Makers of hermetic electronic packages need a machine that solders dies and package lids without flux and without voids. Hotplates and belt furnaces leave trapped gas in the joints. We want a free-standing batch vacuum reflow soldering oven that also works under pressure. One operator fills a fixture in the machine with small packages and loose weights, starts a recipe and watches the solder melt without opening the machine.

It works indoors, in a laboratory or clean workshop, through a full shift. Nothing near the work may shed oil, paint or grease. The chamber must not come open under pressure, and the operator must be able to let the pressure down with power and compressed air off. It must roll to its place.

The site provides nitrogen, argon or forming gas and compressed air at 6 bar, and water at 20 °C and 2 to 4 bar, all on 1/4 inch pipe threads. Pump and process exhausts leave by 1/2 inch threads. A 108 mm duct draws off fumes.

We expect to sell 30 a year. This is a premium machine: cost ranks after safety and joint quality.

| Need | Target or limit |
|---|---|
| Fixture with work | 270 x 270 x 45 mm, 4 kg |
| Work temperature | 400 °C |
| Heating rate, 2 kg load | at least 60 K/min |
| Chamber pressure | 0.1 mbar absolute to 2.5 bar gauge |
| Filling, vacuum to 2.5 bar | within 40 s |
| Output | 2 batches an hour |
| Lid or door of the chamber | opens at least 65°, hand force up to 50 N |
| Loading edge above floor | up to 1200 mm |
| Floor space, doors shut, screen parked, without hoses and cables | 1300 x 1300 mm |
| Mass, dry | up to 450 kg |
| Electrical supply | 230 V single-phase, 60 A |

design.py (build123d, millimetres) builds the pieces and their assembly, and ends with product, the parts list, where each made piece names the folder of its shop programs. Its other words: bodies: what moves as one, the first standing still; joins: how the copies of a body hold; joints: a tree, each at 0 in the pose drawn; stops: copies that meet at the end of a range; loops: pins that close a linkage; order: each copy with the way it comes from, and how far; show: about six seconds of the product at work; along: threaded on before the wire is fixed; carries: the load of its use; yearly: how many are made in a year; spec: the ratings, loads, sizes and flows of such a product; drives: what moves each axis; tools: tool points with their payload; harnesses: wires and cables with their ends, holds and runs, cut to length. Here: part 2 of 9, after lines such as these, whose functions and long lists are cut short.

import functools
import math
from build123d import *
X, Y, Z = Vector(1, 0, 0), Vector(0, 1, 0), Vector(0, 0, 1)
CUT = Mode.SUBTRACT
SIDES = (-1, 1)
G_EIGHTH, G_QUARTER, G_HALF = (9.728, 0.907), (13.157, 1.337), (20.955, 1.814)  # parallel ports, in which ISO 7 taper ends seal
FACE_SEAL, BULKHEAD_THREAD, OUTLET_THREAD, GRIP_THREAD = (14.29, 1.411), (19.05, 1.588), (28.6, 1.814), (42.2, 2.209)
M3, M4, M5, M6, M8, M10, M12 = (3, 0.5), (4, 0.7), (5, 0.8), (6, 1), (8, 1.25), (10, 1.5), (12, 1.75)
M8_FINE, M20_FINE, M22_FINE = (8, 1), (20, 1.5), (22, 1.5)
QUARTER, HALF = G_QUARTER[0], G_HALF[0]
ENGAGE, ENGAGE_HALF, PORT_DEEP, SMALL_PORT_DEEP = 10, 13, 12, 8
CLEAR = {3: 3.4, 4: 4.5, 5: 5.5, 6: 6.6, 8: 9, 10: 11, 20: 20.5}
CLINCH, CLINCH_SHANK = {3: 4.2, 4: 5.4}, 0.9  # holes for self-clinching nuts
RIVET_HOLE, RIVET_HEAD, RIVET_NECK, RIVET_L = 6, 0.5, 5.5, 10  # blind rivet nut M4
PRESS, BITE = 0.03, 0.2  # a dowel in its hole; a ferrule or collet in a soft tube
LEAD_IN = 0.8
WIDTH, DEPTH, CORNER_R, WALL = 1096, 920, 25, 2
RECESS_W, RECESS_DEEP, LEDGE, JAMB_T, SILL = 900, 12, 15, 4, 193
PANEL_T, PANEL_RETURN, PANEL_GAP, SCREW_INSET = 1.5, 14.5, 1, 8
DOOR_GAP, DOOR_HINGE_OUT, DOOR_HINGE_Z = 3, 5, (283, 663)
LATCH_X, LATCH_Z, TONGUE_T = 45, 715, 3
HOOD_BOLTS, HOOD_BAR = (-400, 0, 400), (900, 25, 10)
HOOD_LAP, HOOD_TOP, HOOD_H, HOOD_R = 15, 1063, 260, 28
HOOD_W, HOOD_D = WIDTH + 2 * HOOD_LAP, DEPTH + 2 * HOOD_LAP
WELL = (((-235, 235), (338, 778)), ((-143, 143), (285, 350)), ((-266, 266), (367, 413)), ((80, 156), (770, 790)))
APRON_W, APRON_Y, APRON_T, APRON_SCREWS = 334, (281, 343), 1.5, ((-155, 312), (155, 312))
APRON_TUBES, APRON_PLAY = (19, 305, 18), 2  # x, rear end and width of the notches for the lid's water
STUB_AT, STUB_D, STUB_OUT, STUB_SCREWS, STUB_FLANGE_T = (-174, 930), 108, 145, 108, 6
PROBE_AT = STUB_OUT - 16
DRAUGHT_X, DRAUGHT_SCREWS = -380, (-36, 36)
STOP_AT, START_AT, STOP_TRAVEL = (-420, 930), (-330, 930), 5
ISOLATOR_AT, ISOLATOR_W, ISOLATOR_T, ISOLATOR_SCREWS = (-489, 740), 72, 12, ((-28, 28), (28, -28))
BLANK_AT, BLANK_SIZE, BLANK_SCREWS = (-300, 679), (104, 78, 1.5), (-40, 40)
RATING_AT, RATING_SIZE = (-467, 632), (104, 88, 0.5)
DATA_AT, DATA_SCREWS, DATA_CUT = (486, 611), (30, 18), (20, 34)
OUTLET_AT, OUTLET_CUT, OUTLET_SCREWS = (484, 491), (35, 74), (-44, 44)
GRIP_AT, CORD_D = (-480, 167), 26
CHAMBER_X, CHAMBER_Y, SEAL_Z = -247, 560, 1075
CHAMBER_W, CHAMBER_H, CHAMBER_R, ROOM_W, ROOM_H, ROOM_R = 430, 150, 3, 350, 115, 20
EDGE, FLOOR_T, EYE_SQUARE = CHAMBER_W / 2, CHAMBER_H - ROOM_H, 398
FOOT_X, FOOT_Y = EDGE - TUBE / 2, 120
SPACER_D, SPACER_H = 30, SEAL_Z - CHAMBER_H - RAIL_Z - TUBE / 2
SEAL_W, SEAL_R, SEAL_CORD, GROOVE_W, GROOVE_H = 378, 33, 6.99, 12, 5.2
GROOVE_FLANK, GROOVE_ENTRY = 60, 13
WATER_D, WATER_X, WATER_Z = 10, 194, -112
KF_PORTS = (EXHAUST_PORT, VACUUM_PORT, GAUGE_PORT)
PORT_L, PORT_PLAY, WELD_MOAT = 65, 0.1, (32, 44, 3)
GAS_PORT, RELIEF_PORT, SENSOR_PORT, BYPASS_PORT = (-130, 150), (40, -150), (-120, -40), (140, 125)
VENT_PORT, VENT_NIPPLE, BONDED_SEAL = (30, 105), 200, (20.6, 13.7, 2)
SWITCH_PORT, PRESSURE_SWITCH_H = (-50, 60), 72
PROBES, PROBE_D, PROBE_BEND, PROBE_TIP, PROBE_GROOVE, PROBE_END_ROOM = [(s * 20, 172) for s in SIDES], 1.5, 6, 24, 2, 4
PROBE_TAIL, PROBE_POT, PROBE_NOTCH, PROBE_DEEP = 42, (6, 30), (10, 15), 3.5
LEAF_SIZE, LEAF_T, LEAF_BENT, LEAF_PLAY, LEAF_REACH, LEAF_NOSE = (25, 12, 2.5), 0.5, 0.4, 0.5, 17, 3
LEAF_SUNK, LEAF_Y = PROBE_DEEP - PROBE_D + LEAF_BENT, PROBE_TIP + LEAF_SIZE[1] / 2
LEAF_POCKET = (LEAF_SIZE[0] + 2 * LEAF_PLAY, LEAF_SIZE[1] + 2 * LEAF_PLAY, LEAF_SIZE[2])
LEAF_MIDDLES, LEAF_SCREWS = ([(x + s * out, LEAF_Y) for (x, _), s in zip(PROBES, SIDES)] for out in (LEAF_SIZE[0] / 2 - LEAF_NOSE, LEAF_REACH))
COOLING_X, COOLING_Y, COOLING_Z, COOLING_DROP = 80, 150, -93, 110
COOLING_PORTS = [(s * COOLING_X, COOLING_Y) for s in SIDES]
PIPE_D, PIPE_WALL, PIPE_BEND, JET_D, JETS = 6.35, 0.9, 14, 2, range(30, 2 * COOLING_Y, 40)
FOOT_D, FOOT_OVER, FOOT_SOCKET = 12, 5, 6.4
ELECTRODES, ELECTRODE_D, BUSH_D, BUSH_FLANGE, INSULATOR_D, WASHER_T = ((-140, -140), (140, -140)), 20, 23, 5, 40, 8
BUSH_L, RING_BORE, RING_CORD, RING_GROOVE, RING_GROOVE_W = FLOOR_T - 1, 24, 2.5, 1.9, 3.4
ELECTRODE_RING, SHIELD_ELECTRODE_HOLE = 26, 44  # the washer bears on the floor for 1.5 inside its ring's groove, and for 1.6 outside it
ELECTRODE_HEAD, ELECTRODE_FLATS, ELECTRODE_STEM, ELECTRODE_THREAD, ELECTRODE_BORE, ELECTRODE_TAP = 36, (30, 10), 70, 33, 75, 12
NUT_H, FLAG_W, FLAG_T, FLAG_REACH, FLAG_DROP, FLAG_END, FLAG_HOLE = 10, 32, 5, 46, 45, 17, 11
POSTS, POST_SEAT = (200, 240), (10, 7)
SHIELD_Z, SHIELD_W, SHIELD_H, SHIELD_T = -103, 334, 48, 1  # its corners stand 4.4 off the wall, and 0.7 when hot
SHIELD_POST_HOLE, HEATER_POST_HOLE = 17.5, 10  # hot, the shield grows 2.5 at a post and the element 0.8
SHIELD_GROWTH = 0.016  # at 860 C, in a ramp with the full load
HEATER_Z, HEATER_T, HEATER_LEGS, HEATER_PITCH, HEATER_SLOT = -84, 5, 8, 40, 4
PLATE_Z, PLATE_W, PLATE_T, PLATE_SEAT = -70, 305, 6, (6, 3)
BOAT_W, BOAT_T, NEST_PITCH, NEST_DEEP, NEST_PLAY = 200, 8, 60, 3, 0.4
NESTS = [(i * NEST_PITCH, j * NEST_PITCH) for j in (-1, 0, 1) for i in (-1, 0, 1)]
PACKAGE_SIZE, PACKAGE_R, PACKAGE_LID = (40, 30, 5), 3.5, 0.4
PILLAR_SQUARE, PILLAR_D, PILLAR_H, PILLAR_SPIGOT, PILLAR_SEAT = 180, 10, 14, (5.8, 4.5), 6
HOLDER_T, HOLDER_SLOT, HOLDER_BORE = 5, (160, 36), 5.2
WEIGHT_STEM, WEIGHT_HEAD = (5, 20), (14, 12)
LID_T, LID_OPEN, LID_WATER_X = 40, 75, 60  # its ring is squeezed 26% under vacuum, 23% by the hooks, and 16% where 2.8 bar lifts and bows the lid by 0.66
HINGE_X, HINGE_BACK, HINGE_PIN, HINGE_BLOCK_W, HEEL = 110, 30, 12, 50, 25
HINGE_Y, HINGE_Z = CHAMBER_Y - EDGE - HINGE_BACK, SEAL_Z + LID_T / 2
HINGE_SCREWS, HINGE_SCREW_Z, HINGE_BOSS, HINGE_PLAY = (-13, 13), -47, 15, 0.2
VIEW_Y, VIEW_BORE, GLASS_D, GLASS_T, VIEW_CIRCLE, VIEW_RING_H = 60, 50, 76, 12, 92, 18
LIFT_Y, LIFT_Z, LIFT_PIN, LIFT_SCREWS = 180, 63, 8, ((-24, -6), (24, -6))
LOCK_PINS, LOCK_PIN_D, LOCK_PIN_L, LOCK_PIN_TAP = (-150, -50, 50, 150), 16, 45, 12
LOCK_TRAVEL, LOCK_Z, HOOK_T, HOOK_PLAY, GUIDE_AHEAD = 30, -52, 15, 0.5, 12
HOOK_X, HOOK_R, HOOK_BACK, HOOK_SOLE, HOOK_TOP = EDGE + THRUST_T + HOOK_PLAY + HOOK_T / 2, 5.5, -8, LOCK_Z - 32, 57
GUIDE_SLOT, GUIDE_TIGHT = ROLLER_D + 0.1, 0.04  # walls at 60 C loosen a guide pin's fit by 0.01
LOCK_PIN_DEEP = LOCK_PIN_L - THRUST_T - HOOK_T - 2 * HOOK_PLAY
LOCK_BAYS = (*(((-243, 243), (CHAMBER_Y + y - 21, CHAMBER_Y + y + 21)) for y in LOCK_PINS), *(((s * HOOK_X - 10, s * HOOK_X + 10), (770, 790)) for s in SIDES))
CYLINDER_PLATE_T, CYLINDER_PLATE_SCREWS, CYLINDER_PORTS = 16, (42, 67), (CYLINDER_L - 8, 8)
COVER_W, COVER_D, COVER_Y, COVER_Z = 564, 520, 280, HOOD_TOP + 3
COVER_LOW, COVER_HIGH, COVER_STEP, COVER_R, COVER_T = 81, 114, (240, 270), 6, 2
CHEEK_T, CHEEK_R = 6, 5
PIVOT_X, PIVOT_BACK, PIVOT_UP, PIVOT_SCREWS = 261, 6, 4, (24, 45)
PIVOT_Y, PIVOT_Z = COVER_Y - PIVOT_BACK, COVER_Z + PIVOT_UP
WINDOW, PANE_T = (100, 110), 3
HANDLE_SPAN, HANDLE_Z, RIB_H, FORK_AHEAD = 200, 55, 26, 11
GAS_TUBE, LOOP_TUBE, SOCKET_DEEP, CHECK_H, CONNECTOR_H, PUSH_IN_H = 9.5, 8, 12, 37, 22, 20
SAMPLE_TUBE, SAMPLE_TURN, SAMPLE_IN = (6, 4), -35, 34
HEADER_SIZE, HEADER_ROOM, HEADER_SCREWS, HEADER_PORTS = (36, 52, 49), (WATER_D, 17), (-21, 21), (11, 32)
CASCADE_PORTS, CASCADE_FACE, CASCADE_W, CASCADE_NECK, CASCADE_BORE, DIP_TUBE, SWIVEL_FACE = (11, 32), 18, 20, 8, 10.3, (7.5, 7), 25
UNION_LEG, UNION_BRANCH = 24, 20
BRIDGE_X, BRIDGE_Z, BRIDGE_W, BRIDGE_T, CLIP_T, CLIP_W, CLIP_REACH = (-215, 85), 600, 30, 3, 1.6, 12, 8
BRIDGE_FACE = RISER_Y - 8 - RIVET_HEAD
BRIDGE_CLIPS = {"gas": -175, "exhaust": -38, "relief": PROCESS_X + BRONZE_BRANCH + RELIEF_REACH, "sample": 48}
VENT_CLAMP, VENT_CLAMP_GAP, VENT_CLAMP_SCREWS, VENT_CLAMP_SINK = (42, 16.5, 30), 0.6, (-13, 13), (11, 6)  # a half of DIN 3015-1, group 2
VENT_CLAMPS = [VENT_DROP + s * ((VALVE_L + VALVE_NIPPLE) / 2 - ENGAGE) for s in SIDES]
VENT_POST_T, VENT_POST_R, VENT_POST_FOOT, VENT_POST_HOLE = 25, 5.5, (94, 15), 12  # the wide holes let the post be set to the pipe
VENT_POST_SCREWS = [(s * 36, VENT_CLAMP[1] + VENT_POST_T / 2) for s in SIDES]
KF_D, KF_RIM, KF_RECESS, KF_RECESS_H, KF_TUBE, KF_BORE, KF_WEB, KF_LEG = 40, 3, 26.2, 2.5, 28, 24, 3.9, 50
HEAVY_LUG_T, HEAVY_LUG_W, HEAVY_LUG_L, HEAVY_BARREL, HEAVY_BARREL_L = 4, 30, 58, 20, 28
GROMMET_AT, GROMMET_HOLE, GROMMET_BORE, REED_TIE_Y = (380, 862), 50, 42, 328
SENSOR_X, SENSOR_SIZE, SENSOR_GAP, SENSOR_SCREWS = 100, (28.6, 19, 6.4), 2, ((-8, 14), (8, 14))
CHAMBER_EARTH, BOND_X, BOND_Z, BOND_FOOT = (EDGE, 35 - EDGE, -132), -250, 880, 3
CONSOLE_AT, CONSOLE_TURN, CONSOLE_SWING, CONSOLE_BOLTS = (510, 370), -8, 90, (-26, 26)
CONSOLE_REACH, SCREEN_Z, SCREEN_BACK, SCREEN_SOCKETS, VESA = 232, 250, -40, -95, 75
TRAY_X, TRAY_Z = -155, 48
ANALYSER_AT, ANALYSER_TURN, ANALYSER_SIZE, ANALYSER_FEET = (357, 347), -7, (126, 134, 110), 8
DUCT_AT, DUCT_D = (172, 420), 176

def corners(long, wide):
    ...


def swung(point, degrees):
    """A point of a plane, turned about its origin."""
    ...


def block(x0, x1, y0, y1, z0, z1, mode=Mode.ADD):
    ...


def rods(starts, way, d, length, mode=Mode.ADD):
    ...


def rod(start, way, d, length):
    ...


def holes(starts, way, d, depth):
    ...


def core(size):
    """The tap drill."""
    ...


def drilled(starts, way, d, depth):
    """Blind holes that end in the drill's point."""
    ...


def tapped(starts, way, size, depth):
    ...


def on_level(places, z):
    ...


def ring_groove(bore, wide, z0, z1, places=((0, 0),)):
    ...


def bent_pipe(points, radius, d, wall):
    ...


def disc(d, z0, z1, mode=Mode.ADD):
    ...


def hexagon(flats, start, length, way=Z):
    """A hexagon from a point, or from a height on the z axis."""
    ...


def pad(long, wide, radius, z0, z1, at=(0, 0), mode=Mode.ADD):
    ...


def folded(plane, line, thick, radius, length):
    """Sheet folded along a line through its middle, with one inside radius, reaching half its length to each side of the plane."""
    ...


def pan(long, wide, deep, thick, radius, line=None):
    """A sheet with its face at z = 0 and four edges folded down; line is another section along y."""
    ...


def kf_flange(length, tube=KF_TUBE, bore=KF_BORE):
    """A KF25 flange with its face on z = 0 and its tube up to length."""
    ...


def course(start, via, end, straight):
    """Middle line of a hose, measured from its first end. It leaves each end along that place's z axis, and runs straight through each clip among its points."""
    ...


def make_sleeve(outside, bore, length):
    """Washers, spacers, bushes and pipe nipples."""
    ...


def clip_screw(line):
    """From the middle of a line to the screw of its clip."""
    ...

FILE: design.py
def make_door_hinge(side, on_door):
    """Half of a weld-on flag hinge about the y axis: the pin half on the wall, or the socket half above it."""
    low, way = (0, -side) if on_door else (-30, side)
    with BuildPart() as half:
        rod((0, low, 0), Y, 2 * DOOR_HINGE_OUT - 0.4, 30)
        block(0, way * 20, low, low + 30, -DOOR_HINGE_OUT, 3 - DOOR_HINGE_OUT)
        if on_door:
            holes([(0, 0, 0)], Y, 6.1, 24)
        else:
            rod((0, 0, 0), Y, 6, 22)
    return half.part


def make_latch_housing():
    with BuildPart() as housing:
        disc(28, 0, 4)
        disc(22, -RECESS_DEEP - JAMB_T + 0.1, 0)
        disc(12.1, -20, 4, CUT)
    return housing.part


def make_latch_cam():
    back = -RECESS_DEEP - JAMB_T
    with BuildPart() as cam:
        disc(12, back, 4.1)
        disc(24, 4.1, 9)
        pad(8, 40, 3.5, 9, 26)
        block(-4, 4, -4, 4, back - TONGUE_T + 0.2, back)
        disc(5, back - TONGUE_T, back + 9, CUT)
    return cam.part


def make_latch_tongue():
    with BuildPart() as tongue:
        pad(18, 42, 5, -TONGUE_T, 0, (0, 12))
        chamfer(tongue.edges().group_by(Axis.Z)[-1], TONGUE_T / 2)  # leads it on to the ledge
        block(-4.02, 4.02, -4.02, 4.02, -TONGUE_T, 0, CUT)
    return tongue.part


def make_switch_tab():
    """Welded behind the ledge of an opening."""
    with BuildPart() as tab:
        pad(38, 40, 2, -WALL, 0, (7, 0))
        holes([(17, y, 0) for y in (-11, 11)], -Z, CLEAR[3], WALL)
    return tab.part


def make_clip_bridge():
    """Spot-welded inside the rear wall; the rising lines are clipped to it."""
    (left, right), foot, top = BRIDGE_X, WALL + BRIDGE_T / 2, BRIDGE_FACE - BRIDGE_T / 2
    with BuildPart() as bridge:
        folded(Plane.XY, [(left - 25, foot), (left, foot), (left, top), (right, top), (right, foot), (right + 25, foot)], BRIDGE_T, BRIDGE_T, BRIDGE_W)
        holes([(x + clip_screw(line), BRIDGE_FACE, 0) for line, x in BRIDGE_CLIPS.items()], -Y, RIVET_HOLE, BRIDGE_T)
    return bridge.part


def make_panel_switch():
    """Its plunger rests on the inside of a panel or door."""
    with BuildPart() as switch:
        pad(16, 54, 2, -32, 0, (0, 6))
        rod((0, 26.5, 0), Z, 8, RECESS_DEEP + JAMB_T + WALL - PANEL_T)
        holes([(0, y, 0) for y in (-11, 11)], -Z, 3, 8)
        for z in (-10, -22):
            block(-0.4, 0.4, -29, -21, z - 3.15, z + 3.15)
    return switch.part


# ---------------------------------------------------------------- fans

FAN_W, FAN_T, FAN_PITCH, FAN_FLANGE, FAN_BORE, FAN_HUB, FAN_STRUT, FAN_BLADES = 120, 38, 105, 5, 115.6, 54, 4.5, 5
GUARD_WIRE, GUARD_RINGS = 2, 7


@functools.cache
def make_fan_frame():
    with BuildPart() as frame:
        pad(FAN_W, FAN_W, 6, 0, FAN_FLANGE)
        pad(FAN_W, FAN_W, 6, FAN_T - FAN_FLANGE, FAN_T)
        disc(FAN_W - 0.4, 0, FAN_T)
        disc(FAN_BORE, 0, FAN_T, CUT)
        disc(FAN_HUB, 0, FAN_STRUT)
        with Locations((0, 0, FAN_STRUT / 2)):
            for turn in (45, 135):
                Box(FAN_BORE + 1, 4.6, FAN_STRUT, rotation=(0, 0, turn))
        disc(12, 0, 28)  # bearing tube
        holes([(x, y, 0) for x, y in corners(FAN_PITCH, FAN_PITCH)], Z, 4.3, FAN_T)
    return frame.part


@functools.cache
def make_fan_rotor():
    low, high = FAN_STRUT + 0.4, FAN_T - 0.5
    tip = FAN_BORE / 2 - 1.5
    with BuildPart() as blade:
        for r, lean in ((FAN_HUB / 2 - 6, 58), (tip + 2, 28)):
            c, s = math.cos(math.radians(lean)), math.sin(math.radians(lean))
            half = 0.45 * (high - low) / s
            with BuildSketch(Plane((r, 0, (low + high) / 2), (0, c, s), X)):
                with BuildLine():
                    ThreePointArc((-half, 0), (0, half * 0.14 + 1.3), (half, 0))
                    ThreePointArc((half, 0), (0, half * 0.14), (-half, 0))
                make_face()
        loft()
        disc(2 * tip, low, high, Mode.INTERSECT)
    with BuildPart() as rotor:
        disc(FAN_HUB, low, high)
        with PolarLocations(0, FAN_BLADES):
            add(blade.part)
        disc(12.1, low, 28.1, CUT)
    return rotor.part


def make_fan_guard():
    eyes = [(x, y, 0) for x, y in corners(FAN_PITCH, FAN_PITCH)]
    with BuildPart() as guard:
        with Locations((0, 0, GUARD_WIRE / 2)):
            for turn in (45, 135):
                Box(FAN_PITCH * math.sqrt(2), 1.5 * GUARD_WIRE, GUARD_WIRE, rotation=(0, 0, turn))
        rods(eyes, Z, 9, GUARD_WIRE)
        holes(eyes, Z, CLEAR[4], GUARD_WIRE)
        with Locations((0, 0, 1.25 * GUARD_WIRE)):
            for k in range(GUARD_RINGS):
                Torus(58 - 7.5 * k, 0.4 * GUARD_WIRE)
    return guard.part


# ---------------------------------------------------------------- rear wall fittings

def make_isolator_plate():
    with BuildPart() as plate:
        pad(ISOLATOR_W, ISOLATOR_W, 4, 0, ISOLATOR_T)
        fillet(plate.edges().group_by(Axis.Z)[-1], 1.5)
        disc(8.1, 0, ISOLATOR_T, CUT)
        holes([(x, y, 0) for x, y in ISOLATOR_SCREWS], Z, CLEAR[4], ISOLATOR_T)
        holes([(x, y, ISOLATOR_T) for x, y in ISOLATOR_SCREWS], -Z, 8.5, 4)
    return plate.part


def make_isolator_knob():
    with BuildPart() as knob:
        disc(62, ISOLATOR_T + 0.2, ISOLATOR_T + 14)
        fillet(knob.edges().group_by(Axis.Z)[-1], 2)
        disc(52, ISOLATOR_T + 8, ISOLATOR_T + 14, CUT)
        pad(57, 14, 5, ISOLATOR_T + 8, ISOLATOR_T + 28)
        fillet(knob.edges().group_by(Axis.Z)[-1], 3)
        disc(8, -14, ISOLATOR_T + 1)
    return knob.part


def make_isolator_body():
    with BuildPart() as body:
        pad(66, 66, 3, -WALL - 14, -WALL)
        pad(58, 62, 3, -WALL - 62, -WALL - 14)
        disc(8.1, -15, -WALL, CUT)
        holes([(x, y, -WALL) for x, y in ISOLATOR_SCREWS], -Z, 4, 12)
        for s in SIDES:  # line and load terminals
            holes([(x, s * 31, -45) for x in (-18, 0, 18)], Y * -s, 8, 12)
    return body.part


def make_sample_port():
    with BuildPart() as union:
        disc(BULKHEAD_THREAD[0], -20, 0)
        hexagon(22, 0, 8)
        disc(21, 8, 22)
        disc(24, 22, 40)
        hexagon(14, -SAMPLE_IN, SAMPLE_IN - 20)  # tube nut
        disc(15, 24, 40, CUT)
        disc(SAMPLE_TUBE[1], -SAMPLE_IN, 24, CUT)
        disc(SAMPLE_TUBE[0] - BITE, -SAMPLE_IN, SOCKET_DEEP - SAMPLE_IN, CUT)
    return union.part


def make_blanking_plate():
    long, high, thick = BLANK_SIZE
    with BuildPart() as plate:
        pad(long, high, 1.5, 0, thick)
        holes([(x, 0, 0) for x in BLANK_SCREWS], Z, CLEAR[4], thick)
    return plate.part


def make_rating_plate():
    long, high, thick = RATING_SIZE
    with BuildPart() as plate:
        pad(long, high, 3, 0, thick)
    return plate.part


def make_data_socket():
    with BuildPart() as socket:
        pad(55, 39, 1, 0, 4)
        pad(43, 51, 1, 0, 4)
        pad(DATA_CUT[0] - 0.5, DATA_CUT[1] - 0.5, 1, -28, 0)
        block(-6.5, 6.5, 6, 12, -8, 4, CUT)  # USB A
        block(-6, 6, -11, -1, -10, 4, CUT)  # RJ45
        holes([(x, y, 0) for x, y in corners(*DATA_SCREWS)], Z, CLEAR[3], 4)
    return socket.part


def make_service_outlet():
    with BuildPart() as outlet:
        pad(OUTLET_CUT[0] - 0.5, OUTLET_CUT[1] - 0.5, 2, -28, 7)
        fillet(outlet.edges().group_by(Axis.Z)[-1], 1.5)
        pad(22, 100, 3, -WALL - 4, -WALL)
        holes([(0, y, -WALL) for y in OUTLET_SCREWS], -Z, 3, 4)
        for y in (-19.5, 19.5):  # two NEMA 6-15 sockets
            holes([(0, y + 7, 7)], -Z, 5.2, 14)
            for x in (-6.5, 6.5):
                block(x - 3.5, x + 3.5, y - 6, y - 4, -7, 7, CUT)
    return outlet.part


def make_cord_grip():
    with BuildPart() as grip:
        disc(58, 0, 5)
        disc(50, 5, 24)
        fillet(grip.edges().group_by(Axis.Z)[-1], 3)
        disc(GRIP_THREAD[0], -14, 0)
        disc(CORD_D - 0.1, -14, 24, CUT)  # its bush squeezes the sheath
        disc(38, 16, 24, CUT)
    return grip.part


def make_grip_mesh():
    """Two layers of wire, laid to opposite hands round the supply cord."""
    path, wire, count, lay, begin, length = course(*CORD), 1.4, 5, 130, 48, 180
    strands = []
    for hand, radius in ((1, (CORD_D + wire) / 2 + 0.05), (-1, (CORD_D + 3 * wire) / 2 + 0.15)):
        for k in range(count):
            points = []
            for run in range(0, length + 1, 6):
                share, turn = (begin + run) / path.length, 2 * math.pi * (k / count + hand * run / lay)
                points.append(path @ share + (X * math.cos(turn) + X.cross(path % share) * math.sin(turn)) * radius)
            with BuildPart() as strand:
                with BuildLine() as line:
                    Spline(*points)
                with BuildSketch(Plane(points[0], z_dir=line.line % 0)):
                    RegularPolygon(wire / 2, 4)
                sweep()
            strands.append(strand.part.solid())
    return Compound(strands)


# ---------------------------------------------------------------- hood

def make_hood():
    """Top and four skirts of one sheet, about the middle of the top."""
    stub = (STUB_AT[0], -HOOD_D / 2, STUB_AT[1] - HOOD_TOP)
    with BuildPart() as hood:
        pan(HOOD_W, HOOD_D, HOOD_H, WALL, HOOD_R - WALL)
        with BuildSketch() as well:
            for (x0, x1), (y0, y1) in WELL + LOCK_BAYS:
                with Locations((CHAMBER_X + (x0 + x1) / 2, (y0 + y1 - DEPTH) / 2)):
                    Rectangle(x1 - x0, y1 - y0)
            fillet(well.vertices(), WALL)
        extrude(amount=-WALL, mode=CUT)
        holes([(CHAMBER_X + x, y - DEPTH / 2, 0) for x, y in APRON_SCREWS], -Z, CLINCH[4], WALL)
        holes([(CHAMBER_X + s * PIVOT_X, PIVOT_Y - DEPTH / 2, 0) for s in SIDES], -Z, 6.2, WALL)
        holes([(CONSOLE_AT[0], CONSOLE_AT[1] + y - DEPTH / 2, 0) for y in CONSOLE_BOLTS], -Z, CLEAR[8], WALL)
        holes([stub], Y, STUB_D + 1, WALL)
        holes([(stub[0] + x, stub[1], stub[2] + z) for x, z in corners(STUB_SCREWS, STUB_SCREWS)], Y, CLEAR[6], WALL)
        holes([(-x, HOOD_D / 2, z - HOOD_TOP) for x, z in (STOP_AT, START_AT)], -Y, 22.3, WALL)
        holes([(HOOD_W / 2, GROMMET_AT[0] - DEPTH / 2, GROMMET_AT[1] - HOOD_TOP)], -X, GROMMET_HOLE, WALL)
    return hood.part


def make_hinge_apron():
    """Slides in from behind, and shuts the hood's opening round the lid's hinges."""
    rear, front = APRON_Y
    notches = ((HINGE_X, HINGE_Y - HINGE_BOSS - APRON_PLAY, HINGE_BLOCK_W + 2 * APRON_PLAY), APRON_TUBES)
    with BuildPart() as apron:
        with BuildSketch() as outline:
            with Locations((0, (rear + front) / 2)):
                Rectangle(APRON_W, front - rear)
            for x, y, wide in notches:
                with Locations(*[(s * x, front) for s in SIDES]):
                    Rectangle(wide, 2 * (front - y), mode=CUT)
            fillet(outline.vertices(), APRON_PLAY)
        extrude(amount=APRON_T)
        holes(on_level(APRON_SCREWS, 0), Z, CLEAR[4], APRON_T)
    return apron.part


def make_hood_corner():
    """Rolled strip between two skirts; the seams are ground flush."""
    with BuildPart() as corner:
        with BuildSketch(Plane.XZ):
            with Locations((HOOD_R - WALL / 2, 0)):
                Rectangle(WALL, HOOD_H - HOOD_R, align=(Align.CENTER, Align.MAX))
        revolve(axis=Axis.Z, revolution_arc=90)
    return corner.part


def make_hood_cap():
    """Ball corner."""
    with BuildPart() as cap:
        with BuildSketch(Plane.XZ):
            Circle(HOOD_R)
            Circle(HOOD_R - WALL, mode=CUT)
            Rectangle(HOOD_R, HOOD_R, align=Align.MIN, mode=Mode.INTERSECT)
        revolve(axis=Axis.Z, revolution_arc=90)
    return cap.part


def make_hood_bar():
    """Stiffens the top and takes the bolts from the frame."""
    long, wide, thick = HOOD_BAR
    with BuildPart() as bar:
        block(-long / 2, long / 2, -wide / 2, wide / 2, -thick, 0)
        holes([(x, 0, 0) for x in HOOD_BOLTS], -Z, 6, thick)
    return bar.part


def make_exhaust_tube():
    with BuildPart() as tube:
        disc(STUB_D, -WALL - STUB_FLANGE_T, STUB_OUT)
        disc(STUB_D - 2 * WALL, -WALL - STUB_FLANGE_T, STUB_OUT, CUT)
        holes([(0, -STUB_D / 2, PROBE_AT)], Y, 8, 2 * WALL)  # draught probe, M8 x 1
    return tube.part


def make_exhaust_flange():
    with BuildPart() as flange:
        pad(STUB_SCREWS + 26, STUB_SCREWS + 26, 8, -STUB_FLANGE_T, 0)
        disc(STUB_D + 0.2, -STUB_FLANGE_T, 0, CUT)
        holes([(x, y, 0) for x, y in corners(STUB_SCREWS, STUB_SCREWS)], -Z, 6, STUB_FLANGE_T)
    return flange.part


def make_draught_probe():
    with BuildPart() as probe:
        disc(4, -STUB_D / 2, 0)
        disc(8, -8, 0)
        hexagon(11, 0, 12)
        disc(6.5, 12, 40)
        disc(4, 40, 50)
        disc(2.5, -STUB_D / 2, 50, CUT)
    return probe.part


def make_draught_switch():
    with BuildPart() as switch:
        pad(84, 20, 5, 0, 2)
        disc(56, 0, 36)
        fillet(switch.edges().group_by(Axis.Z)[-1], 4)
        rod((0, -26, 18), -Y, 4, 14)
        holes([(0, -40, 18)], Y, 2.5, 16)
        holes([(x, 0, 0) for x in DRAUGHT_SCREWS], Z, CLEAR[4], 2)
    return switch.part


def make_stop_body():
    with BuildPart() as body:
        disc(29.5, 0, 11)
        disc(22, -14, 0)
        pad(15, 15, 2, -47, -14)
        disc(14.1, -8, 11, CUT)
    return body.part


def make_stop_head():
    with BuildPart() as head:
        disc(40, 20, 39)
        fillet(head.edges().group_by(Axis.Z)[-1], 8)
        disc(14, STOP_TRAVEL - 8, 20)
    return head.part


def make_start_button():
    with BuildPart() as button:
        disc(29.5, 0, 11)
        disc(23, 11, 13)
        disc(22, -14, 0)
        pad(15, 15, 2, -47, -14)
    return button.part


# ---------------------------------------------------------------- lid cover
# Its pieces are measured from the middle of the lower rear edge.

def cover_line(inset):
    """The cover's side view, so far inside its outer face."""
    shift = inset * math.tan(math.atan2(COVER_HIGH - COVER_LOW, COVER_STEP[1] - COVER_STEP[0]) / 2)
    low, high = COVER_LOW - inset, COVER_HIGH - inset
    return [(inset, 0), (inset, low), (COVER_STEP[0] + shift, low), (COVER_STEP[1] + shift, high), (COVER_D - inset, high), (COVER_D - inset, 0)]


def make_cover():
    with BuildPart() as cover:
        folded(Plane.YZ, cover_line(COVER_T / 2), COVER_T, COVER_R - COVER_T, COVER_W - 2 * CHEEK_T)
        pad(*WINDOW, 5, COVER_HIGH - COVER_T, COVER_HIGH, (0, CHAMBER_Y + VIEW_Y - COVER_Y), CUT)
        for x in (-PIVOT_X, PIVOT_X):
            block(x - 7.5, x + 7.5, 0, COVER_T, 0, 16, CUT)
            holes([(x, 0, z) for z in PIVOT_SCREWS], Y, CLEAR[4], COVER_T)
        holes([(s * HANDLE_SPAN / 2, COVER_D, HANDLE_Z) for s in SIDES], -Y, CLEAR[6], COVER_T)
    return cover.part


def cover_cheek(side):
    line = cover_line(0)
    with BuildPart() as cheek:
        with BuildSketch(Plane.YZ) as outline:
            Polygon(*line[::-1], align=None)
            for point, radius in zip(line[1:-1], (COVER_R, COVER_R - COVER_T, COVER_R, COVER_R)):
                fillet(outline.vertices().sort_by_distance((*point, 0))[0], radius)
        extrude(amount=CHEEK_T, dir=X * side)
        rim = cheek.faces().sort_by(Axis((0, 0, 0), X * side))[-1].edges()
        fillet(rim.sort_by(Axis.Z)[1:], CHEEK_R)
    return cheek.part


def make_left_cheek():
    return cover_cheek(-1)


def make_right_cheek():
    return cover_cheek(1)


def make_cover_fork():
    """Hangs under the cover and lifts the lid by its pin, which lies at the origin."""
    top = COVER_Z + COVER_HIGH - COVER_T - SEAL_Z - LIFT_Z
    with BuildPart() as fork:
        with BuildSketch(Plane.YZ) as outline:
            Polygon((-40, -15), (FORK_AHEAD, -15), (FORK_AHEAD, top), (-48, top), align=None)
            fillet(outline.vertices().group_by(Axis.Y)[0], 4)
            SlotOverall(48, LIFT_PIN + 0.2, mode=CUT)
        extrude(amount=CHEEK_T / 2, both=True)
    return fork.part


def make_cover_rib():
    """From cheek to cheek, one at the fork and one behind the handle. A pull of 250 N on the locked lid gives 62 MPa."""
    with BuildPart() as rib:
        Box(COVER_W - 2 * CHEEK_T, RIB_H, CHEEK_T, align=(Align.CENTER, Align.CENTER, Align.MIN))
        holes([(s * HANDLE_SPAN / 2, 0, 0) for s in SIDES], Z, CLEAR[6], CHEEK_T)
    return rib.part


def make_cover_window():
    with BuildPart() as pane:
        pad(WINDOW[0] + 24, WINDOW[1] + 24, 8, -PANE_T, 0)
    return pane.part


def make_cover_handle():
    half = HANDLE_SPAN / 2
    with BuildPart() as handle:
        with BuildLine(Plane.XZ):
            FilletPolyline((-half, 0), (-half, 42), (half, 42), (half, 0), radius=18)
        with BuildSketch():
            with Locations((-half, 0)):
                Circle(6)
        sweep()
        holes([(s * half, 0, 0) for s in SIDES], Z, 6, 14)
    return handle.part


def make_pivot_foot():
    """The cover's hinge about the x axis: a clevis on a stud through the hood."""
    low = HOOD_TOP - PIVOT_Z
    with BuildPart() as foot:
        rod((-7, 0, 0), X, 10, 14)
        block(-7, 7, -5, 5, low, 0)
        block(-3.1, 3.1, -5, 5, -5, 5, CUT)
        rod((-7, 0, 0), X, 4, 14)
        disc(6, low - 11, low)
    return foot.part


def make_pivot_leaf():
    inside = PIVOT_BACK + COVER_T
    with BuildPart() as leaf:
        with BuildSketch(Plane.YZ):
            Circle(4.5)
            Polygon((0, -2), (inside + 4, 2), (inside + 4, 11), (4, 11), (0, 4), align=None)
            Circle(2.05, mode=CUT)
        extrude(amount=3, both=True)
        block(-7, 7, inside, inside + 4, 2, PIVOT_SCREWS[1] + 3)
        holes([(0, inside, z - PIVOT_UP) for z in PIVOT_SCREWS], Y, 4, 4)
    return leaf.part


# ---------------------------------------------------------------- console and what rests on the hood

def make_console_base():
    with BuildPart() as base:
        disc(74, 0, 16)
        disc(30, 16, 32)
        rod((*swung((26, 0), CONSOLE_TURN), 16), Z, 6, 6)  # stop pin
        holes([(0, y, 0) for y in CONSOLE_BOLTS], Z, 8, 15)
    return base.part


def make_console_arm():
    with BuildPart() as arm:
        pad(84, CONSOLE_REACH + 72, 36, 16, 38, (0, CONSOLE_REACH / 2 - 6))
        fillet(arm.edges().group_by(Axis.Z)[-1], 5)
        disc(30.1, 16, 32.2, CUT)
        with BuildSketch(Plane.XY.offset(16)):
            SlotArc(Edge.make_circle(26, start_angle=0, end_angle=CONSOLE_SWING), 6.1)
        extrude(amount=7, mode=CUT)
        pad(28, 40, 4, 38, SCREEN_Z + 50, (0, CONSOLE_REACH))  # post
        rod((0, CONSOLE_REACH, SCREEN_Z), -X, 30, -SCREEN_BACK)
        block(SCREEN_BACK, SCREEN_BACK + 3, CONSOLE_REACH - 45, CONSOLE_REACH + 45, SCREEN_Z - 45, SCREEN_Z + 45)
        holes([(SCREEN_BACK, CONSOLE_REACH + y, SCREEN_Z + z) for y, z in corners(VESA, VESA)], X, CLEAR[4], 3)  # VESA 75
        rod((14, CONSOLE_REACH, 86), X, 10, 18)  # height clamp
        rod((32, CONSOLE_REACH, 86), X, 28, 12)
    return arm.part


def make_keyboard_tray():
    with BuildPart() as tray:
        with BuildSketch(Plane.XZ.offset(20 - CONSOLE_REACH)) as link:
            Polygon((10, 126), (-6, 146), (-92, 68), (-92, TRAY_Z - 2), (-78, TRAY_Z - 2), align=None)
            fillet(link.vertices().sort_by(Axis.Y)[2:], 10)
        extrude(amount=6, dir=-Y)
        rod((-6, CONSOLE_REACH - 26, 128), -Y, 12, 4)
        pad(146, 300, 6, TRAY_Z - 2, TRAY_Z + 5, (TRAY_X + 13, CONSOLE_REACH))
        pad(111, 291, 4, TRAY_Z, TRAY_Z + 5, (TRAY_X, CONSOLE_REACH), CUT)
    return tray.part


def make_keyboard():
    with BuildPart() as keyboard:
        pad(110, 290, 4, 0, 11)
        with Locations((0, 0, 13)):
            with GridLocations(19, 19, 5, 14):
                Box(15, 15, 4)
    return keyboard.part


def make_screen():
    """Its back lies on z = 0."""
    with BuildPart() as case:
        pad(340, 280, 18, 0, 46)
        fillet(case.edges().group_by(Axis.Z)[0], 16)
        block(-153.5, 153.5, -109.5, 121.5, 42, 46, CUT)
        block(-100, -20, -140, SCREEN_SOCKETS, 0, 36, CUT)  # its sockets look down into this recess
        holes([(x, y, 0) for x, y in corners(VESA, VESA)], Z, 4, 9)
    return case.part


def make_screen_glass():
    with BuildPart() as glass:
        block(-152, 152, -108, 120, 42, 44)
    return glass.part


def make_analyser():
    wide, deep, high = ANALYSER_SIZE
    with BuildPart() as case:
        block(-wide / 2, wide / 2, -deep / 2, deep / 2, 0, high)
        fillet(case.edges().filter_by(Axis.Y), 4)
        block(-40, 40, deep / 2 - 1.5, deep / 2, 55, 90, CUT)  # display and keys
        rods([(x, deep / 2, 30) for x in (-30, 0, 30)], Y, 12, 2)
    return case.part


def make_analyser_foot():
    with BuildPart() as foot:
        Cone(10, 12, ANALYSER_FEET, align=(Align.CENTER, Align.CENTER, Align.MIN))
    return foot.part


def make_duct_elbow():
    """Two wedge-shaped gores of an adjustable elbow, the upper tipped into the lower."""
    radius, wall = DUCT_D / 2, 0.8
    with BuildPart() as upper:
        with BuildSketch(Plane.XZ):
            Polygon((radius - 5 - wall, -75), (radius - 5, -75), (radius + 10, -4), (radius + 13, -3), (radius + 13, 0), (radius + 10, 0), align=None)
        revolve(axis=Axis.Z)
        split(bisect_by=Plane((0, 0, -38), z_dir=Z.rotate(Axis.Y, 17)), keep=Keep.TOP)
    with BuildPart() as elbow:
        with BuildSketch(Plane.XZ):
            Polygon((radius - wall, 0), (radius, 0), (radius, 44), (radius + 2, 47), (radius, 50), (radius, 125), (radius - wall, 125), align=None)
        revolve(axis=Axis.Z)
        split(bisect_by=Plane((0, 0, 86), z_dir=Z.rotate(Axis.Y, 16)), keep=Keep.BOTTOM)
        with Locations(Location((18, 0, 132), (0, 13, 0))):
            add(upper.part)
    return elbow.part


# ---------------------------------------------------------------- chamber and hot zone
# Chamber and lid are measured from the middle of the seal face.

def water_ways(half, z):
    """Three gun-drilled passages in a U, open to the rear; the cross passage is plugged. Each is (mouths, way, diameter, depth)."""
    return [([(s * half, -EDGE, z) for s in SIDES], Y, WATER_D, EDGE + WATER_X + 6), ([(EDGE, WATER_X, z)], -X, WATER_D - 1, EDGE + half)]


# Places, the bore through the floor, and the thread below
FLOOR_PORTS = [([GAS_PORT, RELIEF_PORT, BYPASS_PORT, VENT_PORT, *COOLING_PORTS], 8, G_QUARTER, PORT_DEEP), ([SENSOR_PORT, SWITCH_PORT], 6, G_QUARTER, 14), (PROBES, 3, G_QUARTER, PORT_DEEP)]
GUIDE_SEATS = [([(s * EDGE, y + GUIDE_AHEAD, LOCK_Z) for y in LOCK_PINS], X * -s) for s in SIDES]
# Mouths, way, thread and its depth
CHAMBER_THREADS = [
    *((on_level(places, -CHAMBER_H), Z, size, deep) for places, _, size, deep in FLOOR_PORTS),
    (on_level(corners(2 * FOOT_X, 2 * FOOT_Y), -CHAMBER_H), Z, M10, 21),
    (on_level(corners(EYE_SQUARE, EYE_SQUARE), 0), -Z, M10, 18),  # lifting eyes
    ([(s * HINGE_X + x, -EDGE, LID_T / 2 + HINGE_SCREW_Z) for s in SIDES for x in HINGE_SCREWS], Y, M8, 18),
    ([(s * (HOOK_X - x), -EDGE, LOCK_Z) for s in SIDES for x in CYLINDER_PLATE_SCREWS], Y, M8, 17),
    ([(VENT_PORT[0] + x, VENT_PORT[1] - y, -CHAMBER_H) for x, y in VENT_POST_SCREWS], Z, M10, 18),
    ([(s * WATER_X, -EDGE, WATER_Z + z) for s in SIDES for z in HEADER_SCREWS], Y, M5, 13),
    ([(EDGE, WATER_X, WATER_Z)], -X, G_QUARTER, PORT_DEEP),
    ([(SENSOR_X + x, EDGE, -SENSOR_GAP / 2 - z) for x, z in SENSOR_SCREWS], -Y, M3, 9),
    ([CHAMBER_EARTH], -X, M6, 13),
]


def make_chamber():
    lip, moat, moat_deep = WELD_MOAT
    with BuildPart() as groove:  # a dovetail keeps the seal in when the lid lifts
        for s, mode in ((1, Mode.ADD), (-1, CUT)):
            with BuildSketch(Plane.XY.offset(-GROOVE_H)):
                RectangleRounded(SEAL_W + s * GROOVE_W, SEAL_W + s * GROOVE_W, SEAL_R + s * GROOVE_W / 2)
            extrude(amount=GROOVE_H, taper=s * (90 - GROOVE_FLANK), mode=mode)
    with BuildPart() as chamber:
        pad(CHAMBER_W, CHAMBER_W, CHAMBER_R, -CHAMBER_H, 0)
        pad(ROOM_W, ROOM_W, ROOM_R, -ROOM_H, 0, mode=CUT)
        add(groove.part, mode=CUT)
        holes([(0, -SEAL_W / 2, 0)], -Z, GROOVE_ENTRY, GROOVE_H)  # where the dovetail cutter enters
        holes(on_level(KF_PORTS, -CHAMBER_H), Z, KF_TUBE + PORT_PLAY, FLOOR_T)
        ring_groove(lip, (moat - lip) / 2, -ROOM_H - moat_deep, -ROOM_H, KF_PORTS)  # leaves a lip as thin as the stub, for the weld inside
        holes(on_level(ELECTRODES, -CHAMBER_H), Z, BUSH_D, FLOOR_T)
        holes(on_level(corners(*POSTS), -ROOM_H), -Z, *POST_SEAT)
        for places, bore, _, _ in FLOOR_PORTS:
            holes(on_level(places, -CHAMBER_H), Z, bore, FLOOR_T)
        for mouths, way in GUIDE_SEATS:
            holes(mouths, way, LOCK_PIN_D - GUIDE_TIGHT, LOCK_PIN_DEEP)
        for row in water_ways(WATER_X, WATER_Z):
            drilled(*row)
        for row in CHAMBER_THREADS:
            tapped(*row)
    return chamber.part


def make_lid_seal():
    with BuildPart() as ring:
        with BuildLine():
            half = SEAL_W / 2
            FilletPolyline((half, -half), (half, half), (-half, half), (-half, -half), radius=SEAL_R, close=True)
        path = Wire(ring.pending_edges)
        with BuildSketch(Plane(path @ 0, z_dir=path % 0)):
            Circle(SEAL_CORD / 2)
        sweep(path=path)
    return ring.part


def make_port_stub():
    """KF25; it ends flush with the chamber's floor."""
    return kf_flange(PORT_L + FLOOR_T)


def make_chamber_spacer():
    return make_sleeve(SPACER_D, CLEAR[10], SPACER_H)

def make_electrode():
    """From the chamber's floor. Water rises in the stem to just under the head."""
    top, (flats, flats_h) = HEATER_Z + ROOM_H, ELECTRODE_FLATS
    with BuildPart() as electrode:
        disc(ELECTRODE_HEAD, WASHER_T, top)
        disc(ELECTRODE_D, -ELECTRODE_STEM, WASHER_T)
        chamfer(electrode.edges().group_by(Axis.Z)[0], M20_FINE[1])
        for s in SIDES:
            block(s * flats / 2, s * ELECTRODE_HEAD, -ELECTRODE_HEAD, ELECTRODE_HEAD, top - flats_h, top, CUT)
        tapped([(0, 0, top)], -Z, M8, ELECTRODE_TAP)
        drilled([(0, 0, -ELECTRODE_STEM)], Z, core(G_QUARTER), ELECTRODE_BORE)
        holes([(0, 0, -ELECTRODE_STEM)], Z, QUARTER, ENGAGE)
    return electrode.part


def make_electrode_bush():
    """From the chamber's underside; its flange lies under the stem's nut."""
    with BuildPart() as bush:
        disc(INSULATOR_D, -BUSH_FLANGE, 0)
        disc(BUSH_D - PORT_PLAY, 0, BUSH_L)
        chamfer(bush.edges().group_by(Axis.Z)[-1], LEAD_IN)
        disc(ELECTRODE_D + PORT_PLAY, -BUSH_FLANGE, BUSH_L, CUT)
    return bush.part


def make_electrode_washer():
    """Between the electrode's head and the chamber's floor, with a ring against each."""
    with BuildPart() as washer:
        disc(ELECTRODE_HEAD, 0, WASHER_T)
        disc(ELECTRODE_D + PORT_PLAY, 0, WASHER_T, CUT)
        for z in (WASHER_T - RING_GROOVE, 0):
            ring_groove(ELECTRODE_RING, RING_GROOVE_W, z, z + RING_GROOVE)
    return washer.part


def make_electrode_flag():
    """Clamped between the stem's two nuts; the heater cable is bolted to its leg. 259 A on 160 mm2."""
    leg = FLAG_REACH - FLAG_T / 2
    with BuildPart() as flag:
        folded(Plane.YZ, [(-FLAG_END, FLAG_T / 2), (leg, FLAG_T / 2), (leg, FLAG_DROP + FLAG_END)], FLAG_T, FLAG_T, FLAG_W)
        disc(CLEAR[ELECTRODE_D], 0, FLAG_T, CUT)
        holes([(0, FLAG_REACH, FLAG_DROP)], -Y, FLAG_HOLE, FLAG_T)
    return flag.part


def make_flag_stud():
    """From the face that takes the cable's lug; its knurled neck is pressed in from behind."""
    with BuildPart() as stud:
        disc(16, -FLAG_T - 2.5, -FLAG_T)
        disc(FLAG_HOLE + 2 * PRESS, -FLAG_T, -LEAD_IN)
        disc(M10[0], -LEAD_IN, 2 * M10[0])
    return stud.part


def make_heavy_lug():
    """A copper tube with one end pressed flat; the heater cable is crimped in its barrel and leaves along x."""
    mouth, half, neck = Vector(HEAVY_LUG_L, 0, HEAVY_BARREL / 2), HEAVY_LUG_W / 2, HEAVY_LUG_L - HEAVY_BARREL_L
    with BuildPart() as throat:
        with BuildSketch(Plane.XZ):
            Polygon((0, 0), (neck, 0), (neck, 0.8 * HEAVY_BARREL), (half, HEAVY_LUG_T), (0, HEAVY_LUG_T), align=None)
        extrude(amount=half, both=True)
        with BuildSketch():
            Polygon((0, -half), (half, -half), (neck, -7.5), (neck, 7.5), (half, half), (0, half), align=None)
        extrude(amount=HEAVY_BARREL, mode=Mode.INTERSECT)
    with BuildPart() as cable_lug:
        pad(HEAVY_LUG_W, HEAVY_LUG_W, 8, 0, HEAVY_LUG_T)
        add(throat.part)
        rods([mouth, mouth - X * (HEAVY_BARREL_L - 6)], -X, HEAVY_BARREL, 6)
        hexagon(17, tuple(mouth), HEAVY_BARREL_L, -X)  # the crimp
        disc(M10[0] + 0.5, 0, HEAVY_LUG_T, CUT)
    return cable_lug.part


def make_cascade():
    """Water enters by the far port, leaves the dip tube inside the electrode, and returns round it to the near port."""
    near, far = CASCADE_PORTS
    with BuildPart() as cascade:
        block(-CASCADE_W / 2, CASCADE_FACE, -CASCADE_W / 2, CASCADE_W / 2, 0, near + far)
        disc(QUARTER, -CASCADE_NECK, 0)
        disc(CASCADE_BORE, -CASCADE_NECK, near + 4, CUT)
        disc(CASCADE_BORE, far - 4, far + 4, CUT)
        for d, deep in ((7.8, CASCADE_FACE), (QUARTER, ENGAGE)):
            holes([(CASCADE_FACE, 0, z) for z in CASCADE_PORTS], -X, d, deep)
        disc(DIP_TUBE[0], 5 - ELECTRODE_BORE, near + 5)
        disc(DIP_TUBE[1], 5 - ELECTRODE_BORE, far, CUT)
    return cascade.part


HEADER_BRANCHES = [(HEADER_SIZE[0] / 2, 0, z) for z in HEADER_PORTS]


def make_water_header():
    """Sealed to the chamber's rear face over a wall passage. Of its two ports toward +x, the near one meets that passage and the far one the hose."""
    wide, long, thick = HEADER_SIZE
    with BuildPart() as header:
        pad(wide, long, 3, 0, thick)
        drilled([(0, 0, 0)], Z, *HEADER_ROOM)
        ring_groove(RING_BORE, RING_GROOVE_W, 0, RING_GROOVE)
        tapped([(0, 0, thick)], -Z, G_QUARTER, PORT_DEEP)
        drilled(HEADER_BRANCHES, -X, core(G_QUARTER), wide / 2)
        holes(HEADER_BRANCHES, -X, QUARTER, ENGAGE)
        holes([(0, y, 0) for y in HEADER_SCREWS], Z, CLEAR[5], thick)
    return header.part


# Diameter and top of each step, from the chamber's floor
POST_STEPS = [(d, top + ROOM_H) for d, top in ((20, SHIELD_Z), (14, HEATER_Z), (8, PLATE_Z), (PLATE_SEAT[0] - 1, PLATE_Z + PLATE_SEAT[1] - 0.5))]
POST_SPIGOT = (POST_SEAT[0] - 0.2, POST_SEAT[1] - 1)


def make_ceramic_post():
    """Its three shoulders carry shield, element and work plate."""
    with BuildPart() as post:
        for d, top in POST_STEPS:
            disc(d, 0, top)
        rod((0, 0, 0), -Z, *POST_SPIGOT)
    return post.part


def make_floor_shield():
    """Drawn with its underside up. Its holes lie inward by half its growth, so that it is free both cold and hot."""
    inward = 1 - SHIELD_GROWTH / 2
    with BuildPart() as shield:
        pan(SHIELD_W, SHIELD_W, SHIELD_H, SHIELD_T, SHIELD_T)
        for places, d in ((corners(*POSTS), SHIELD_POST_HOLE), (ELECTRODES, SHIELD_ELECTRODE_HOLE), (COOLING_PORTS, 12)):
            holes([(-x * inward, y * inward, 0) for x, y in places], -Z, d, SHIELD_T)
        with Locations(*[(-x, SHIELD_W / 2, -SHIELD_H) for x, _ in PROBES]):
            Box(PROBE_NOTCH[0], 4 * SHIELD_T, 2 * PROBE_NOTCH[1], mode=CUT)
    return shield.part


def make_heater():
    """Serpentine element of isostatic graphite, 15 micro-ohm m: 0.185 ohm cold and 0.137 hot."""
    half = (HEATER_LEGS * HEATER_PITCH - HEATER_SLOT) / 2
    with BuildPart() as heater:
        with BuildSketch():
            RectangleRounded(2 * half, 2 * half, 4)
            with Locations(*[((k - HEATER_LEGS / 2) * HEATER_PITCH, (-1) ** k * (HEATER_PITCH - HEATER_SLOT)) for k in range(1, HEATER_LEGS)]):
                SlotOverall(2 * half, HEATER_SLOT, rotation=90, mode=CUT)
        extrude(amount=HEATER_T)
        holes(on_level(ELECTRODES, 0), Z, CLEAR[8], HEATER_T)
        holes(on_level(corners(*POSTS), 0), Z, HEATER_POST_HOLE, HEATER_T)
    return heater.part


def make_work_plate():
    with BuildPart() as plate:
        pad(PLATE_W, PLATE_W, 6, 0, PLATE_T)
        holes(on_level(corners(*POSTS), 0), Z, *PLATE_SEAT)
        with BuildSketch(Plane.XY.offset(PLATE_T)):
            with Locations(*[(x, PLATE_W / 2) for x, _ in PROBES]):
                SlotCenterToCenter(PLATE_W - 2 * (PROBE_TIP - PROBE_END_ROOM), PROBE_GROOVE, rotation=90)
        extrude(amount=-PROBE_DEEP, mode=CUT)
        for middle in LEAF_MIDDLES:
            pad(*LEAF_POCKET, PLATE_T - LEAF_SUNK, PLATE_T, middle, CUT)
        holes(on_level(LEAF_SCREWS, 0), Z, M3[0], PLATE_T)
    return plate.part


def make_probe_leaf():
    """About its screw; it reaches toward -x over the probe's tip, and lies under the plate's face with the screw's head. Drawn flat."""
    with BuildPart() as leaf:
        pad(*LEAF_SIZE, 0, LEAF_T, (LEAF_SIZE[0] / 2 - LEAF_NOSE - LEAF_REACH, 0))
        disc(CLEAR[3], 0, LEAF_T, CUT)
    return leaf.part


NEST_SIZE = (PACKAGE_SIZE[0] + NEST_PLAY, PACKAGE_SIZE[1] + NEST_PLAY, PACKAGE_R)
PILLARS, HOLDER_SLOTS = corners(PILLAR_SQUARE, PILLAR_SQUARE), [(0, s * NEST_PITCH / 2) for s in SIDES]


def make_boat():
    """Lies on the work plate and centres nine packages; one row passes under the viewport."""
    with BuildPart() as boat:
        pad(BOAT_W, BOAT_W, 6, 0, BOAT_T)
        with BuildSketch(Plane.XY.offset(BOAT_T)):
            with Locations(*NESTS):
                RectangleRounded(*NEST_SIZE)
        extrude(amount=-NEST_DEEP, mode=CUT)
        holes(on_level(PILLARS, 0), Z, PILLAR_SEAT, BOAT_T)
    return boat.part


def make_boat_pillar():
    spigot, sunk = PILLAR_SPIGOT
    with BuildPart() as pillar:
        disc(spigot, -sunk, PILLAR_H + sunk)
        chamfer(pillar.edges().filter_by(GeomType.CIRCLE), LEAD_IN)
        disc(PILLAR_D, 0, PILLAR_H)
    return pillar.part


def make_weight_holder():
    """Guides a weight over each nest; gas and light pass through its slots."""
    with BuildPart() as holder:
        with BuildSketch():
            RectangleRounded(BOAT_W, BOAT_W, 6)
            with Locations(*HOLDER_SLOTS):
                SlotOverall(*HOLDER_SLOT, mode=CUT)
        extrude(amount=HOLDER_T)
        holes(on_level(PILLARS, 0), Z, PILLAR_SEAT, HOLDER_T)
        holes(on_level(NESTS, 0), Z, HOLDER_BORE, HOLDER_T)
    return holder.part


def make_weight():
    """Bears on a package's lid with 0.17 N, and follows it down as the solder melts."""
    (stem, long), (head, high) = WEIGHT_STEM, WEIGHT_HEAD
    with BuildPart() as weight:
        disc(stem, 0, long)
        disc(head, long, long + high)
        ends = weight.edges().filter_by(GeomType.CIRCLE).sort_by(Axis.Z)
        chamfer([ends[0], ends[-1]], LEAD_IN)
    return weight.part


def make_package():
    """A hybrid package; its lid lies on a frame of solder."""
    long, wide, high = PACKAGE_SIZE
    with BuildPart() as package:
        pad(long, wide, PACKAGE_R, 0, high)
        pad(long - 1, wide - 1, PACKAGE_R - 0.5, high, high + PACKAGE_LID)
    return package.part


COOLING_RUN = [(0, 0, -COOLING_DROP), (0, 0, 0), (0, -2 * COOLING_Y, 0)]


def make_cooling_tube():
    """Rises through the floor and runs rearward under a slot of the element, through which its jets reach the plate."""
    with BuildPart() as tube:
        add(bent_pipe(COOLING_RUN, PIPE_BEND, PIPE_D, PIPE_WALL))
        holes([(0, -y, 0) for y in JETS], Z, JET_D, PIPE_D)
    return tube.part


FOOT_UNDER = COOLING_Z - SHIELD_Z - SHIELD_T


def make_cooling_foot():
    """Shuts a cooling tube's far end and slides on the shield as the tube grows."""
    with BuildPart() as foot:
        disc(FOOT_D, -FOOT_UNDER, FOOT_OVER)
        drilled([(0, FOOT_D / 2, 0)], -Y, FOOT_SOCKET, FOOT_D / 2)
    return foot.part


def make_cooling_link():
    return make_sleeve(PIPE_D, PIPE_D - 2 * PIPE_WALL, COOLING_X - 2 * (UNION_LEG - SOCKET_DEEP))


def make_union(legs, branch=False):
    """Compression elbow or tee about its corner; a branch is tapped, and looks down."""
    with BuildPart() as union:
        block(-9, 9, -9, 9, -UNION_BRANCH if branch else -7, 7)
        for way in legs:
            rod((0, 0, 0), way, 11, UNION_LEG)
            hexagon(14, tuple(way * UNION_LEG), SOCKET_DEEP, -way)
        for way in legs:
            holes([way * -2], way, 4.8, UNION_LEG)
            holes([way * UNION_LEG], -way, PIPE_D, SOCKET_DEEP)
        if branch:
            disc(7, -UNION_BRANCH, 3, CUT)
            disc(QUARTER, -UNION_BRANCH, ENGAGE + 1 - UNION_BRANCH, CUT)
        else:
            Sphere(3.5, mode=CUT)
    return union.part


def make_thermocouple():
    """From the chamber's underside. It is pushed up straight and bent over into its groove; with the leaf off and the gland slack it lifts and swings aside, and the plate comes out."""
    level, (pot, long) = CHAMBER_H + PLATE_Z + PLATE_T - PROBE_DEEP + PROBE_D / 2, PROBE_POT
    with BuildPart() as probe:
        with BuildLine(Plane.YZ):
            FilletPolyline((0, -PROBE_TAIL), (0, level), (PROBE_TIP - PROBES[0][1], level), radius=PROBE_BEND)
        with BuildSketch(Plane.XY.offset(-PROBE_TAIL)):
            Circle(PROBE_D / 2)
        sweep()
        disc(pot, -PROBE_TAIL - long, -PROBE_TAIL)
    return probe.part


def make_probe_gland():
    """Its nut squeezes a rubber ferrule on the sheath."""
    with BuildPart() as gland:
        tube_fitting(CONNECTOR_H, PROBE_D, PROBE_D + 2 * PORT_PLAY)
    return gland.part


def make_pressure_transmitter():
    with BuildPart() as sensor:
        disc(G_QUARTER[0], -12, 0)
        hexagon(22, 0, 8)
        disc(21.8, 8, 40)
        disc(12, 40, 52)
        disc(3.5, -12, 0, CUT)
    return sensor.part


def make_pressure_switch():
    """A diaphragm between the chamber's pressure and the room's works a snap contact."""
    with BuildPart() as switch:
        disc(QUARTER, -12, 0)
        hexagon(22, 0, 14)
        disc(56, 14, 32)
        disc(32, 32, PRESSURE_SWITCH_H - 12)
        disc(12, PRESSURE_SWITCH_H - 12, PRESSURE_SWITCH_H)
        disc(6, -12, 14, CUT)
    return switch.part


VENT_POST_TAPS = ([(x, VENT_CLAMP[1], z) for z in VENT_CLAMPS for x in VENT_CLAMP_SCREWS], Y, M6, 15)


def make_vent_post():
    """From the mouth of the vent's port, along the pipe."""
    (wide, off, long), (foot, sole) = VENT_CLAMP, VENT_POST_FOOT
    half = [(foot / 2, 0), (foot / 2, sole), (wide / 2, sole), (wide / 2, VENT_CLAMPS[1] + long / 2)]
    with BuildPart() as post:
        with BuildSketch(Plane.XZ.offset(-off)) as side:
            Polygon(*half, *((-x, z) for x, z in half[::-1]), align=None)
            fillet([side.vertices().sort_by_distance((s * wide / 2, sole, 0))[0] for s in SIDES], VENT_POST_R)
        extrude(amount=VENT_POST_T, dir=Y)
        holes(on_level(VENT_POST_SCREWS, 0), Z, VENT_POST_HOLE, sole)
        tapped(*VENT_POST_TAPS)
    return post.part
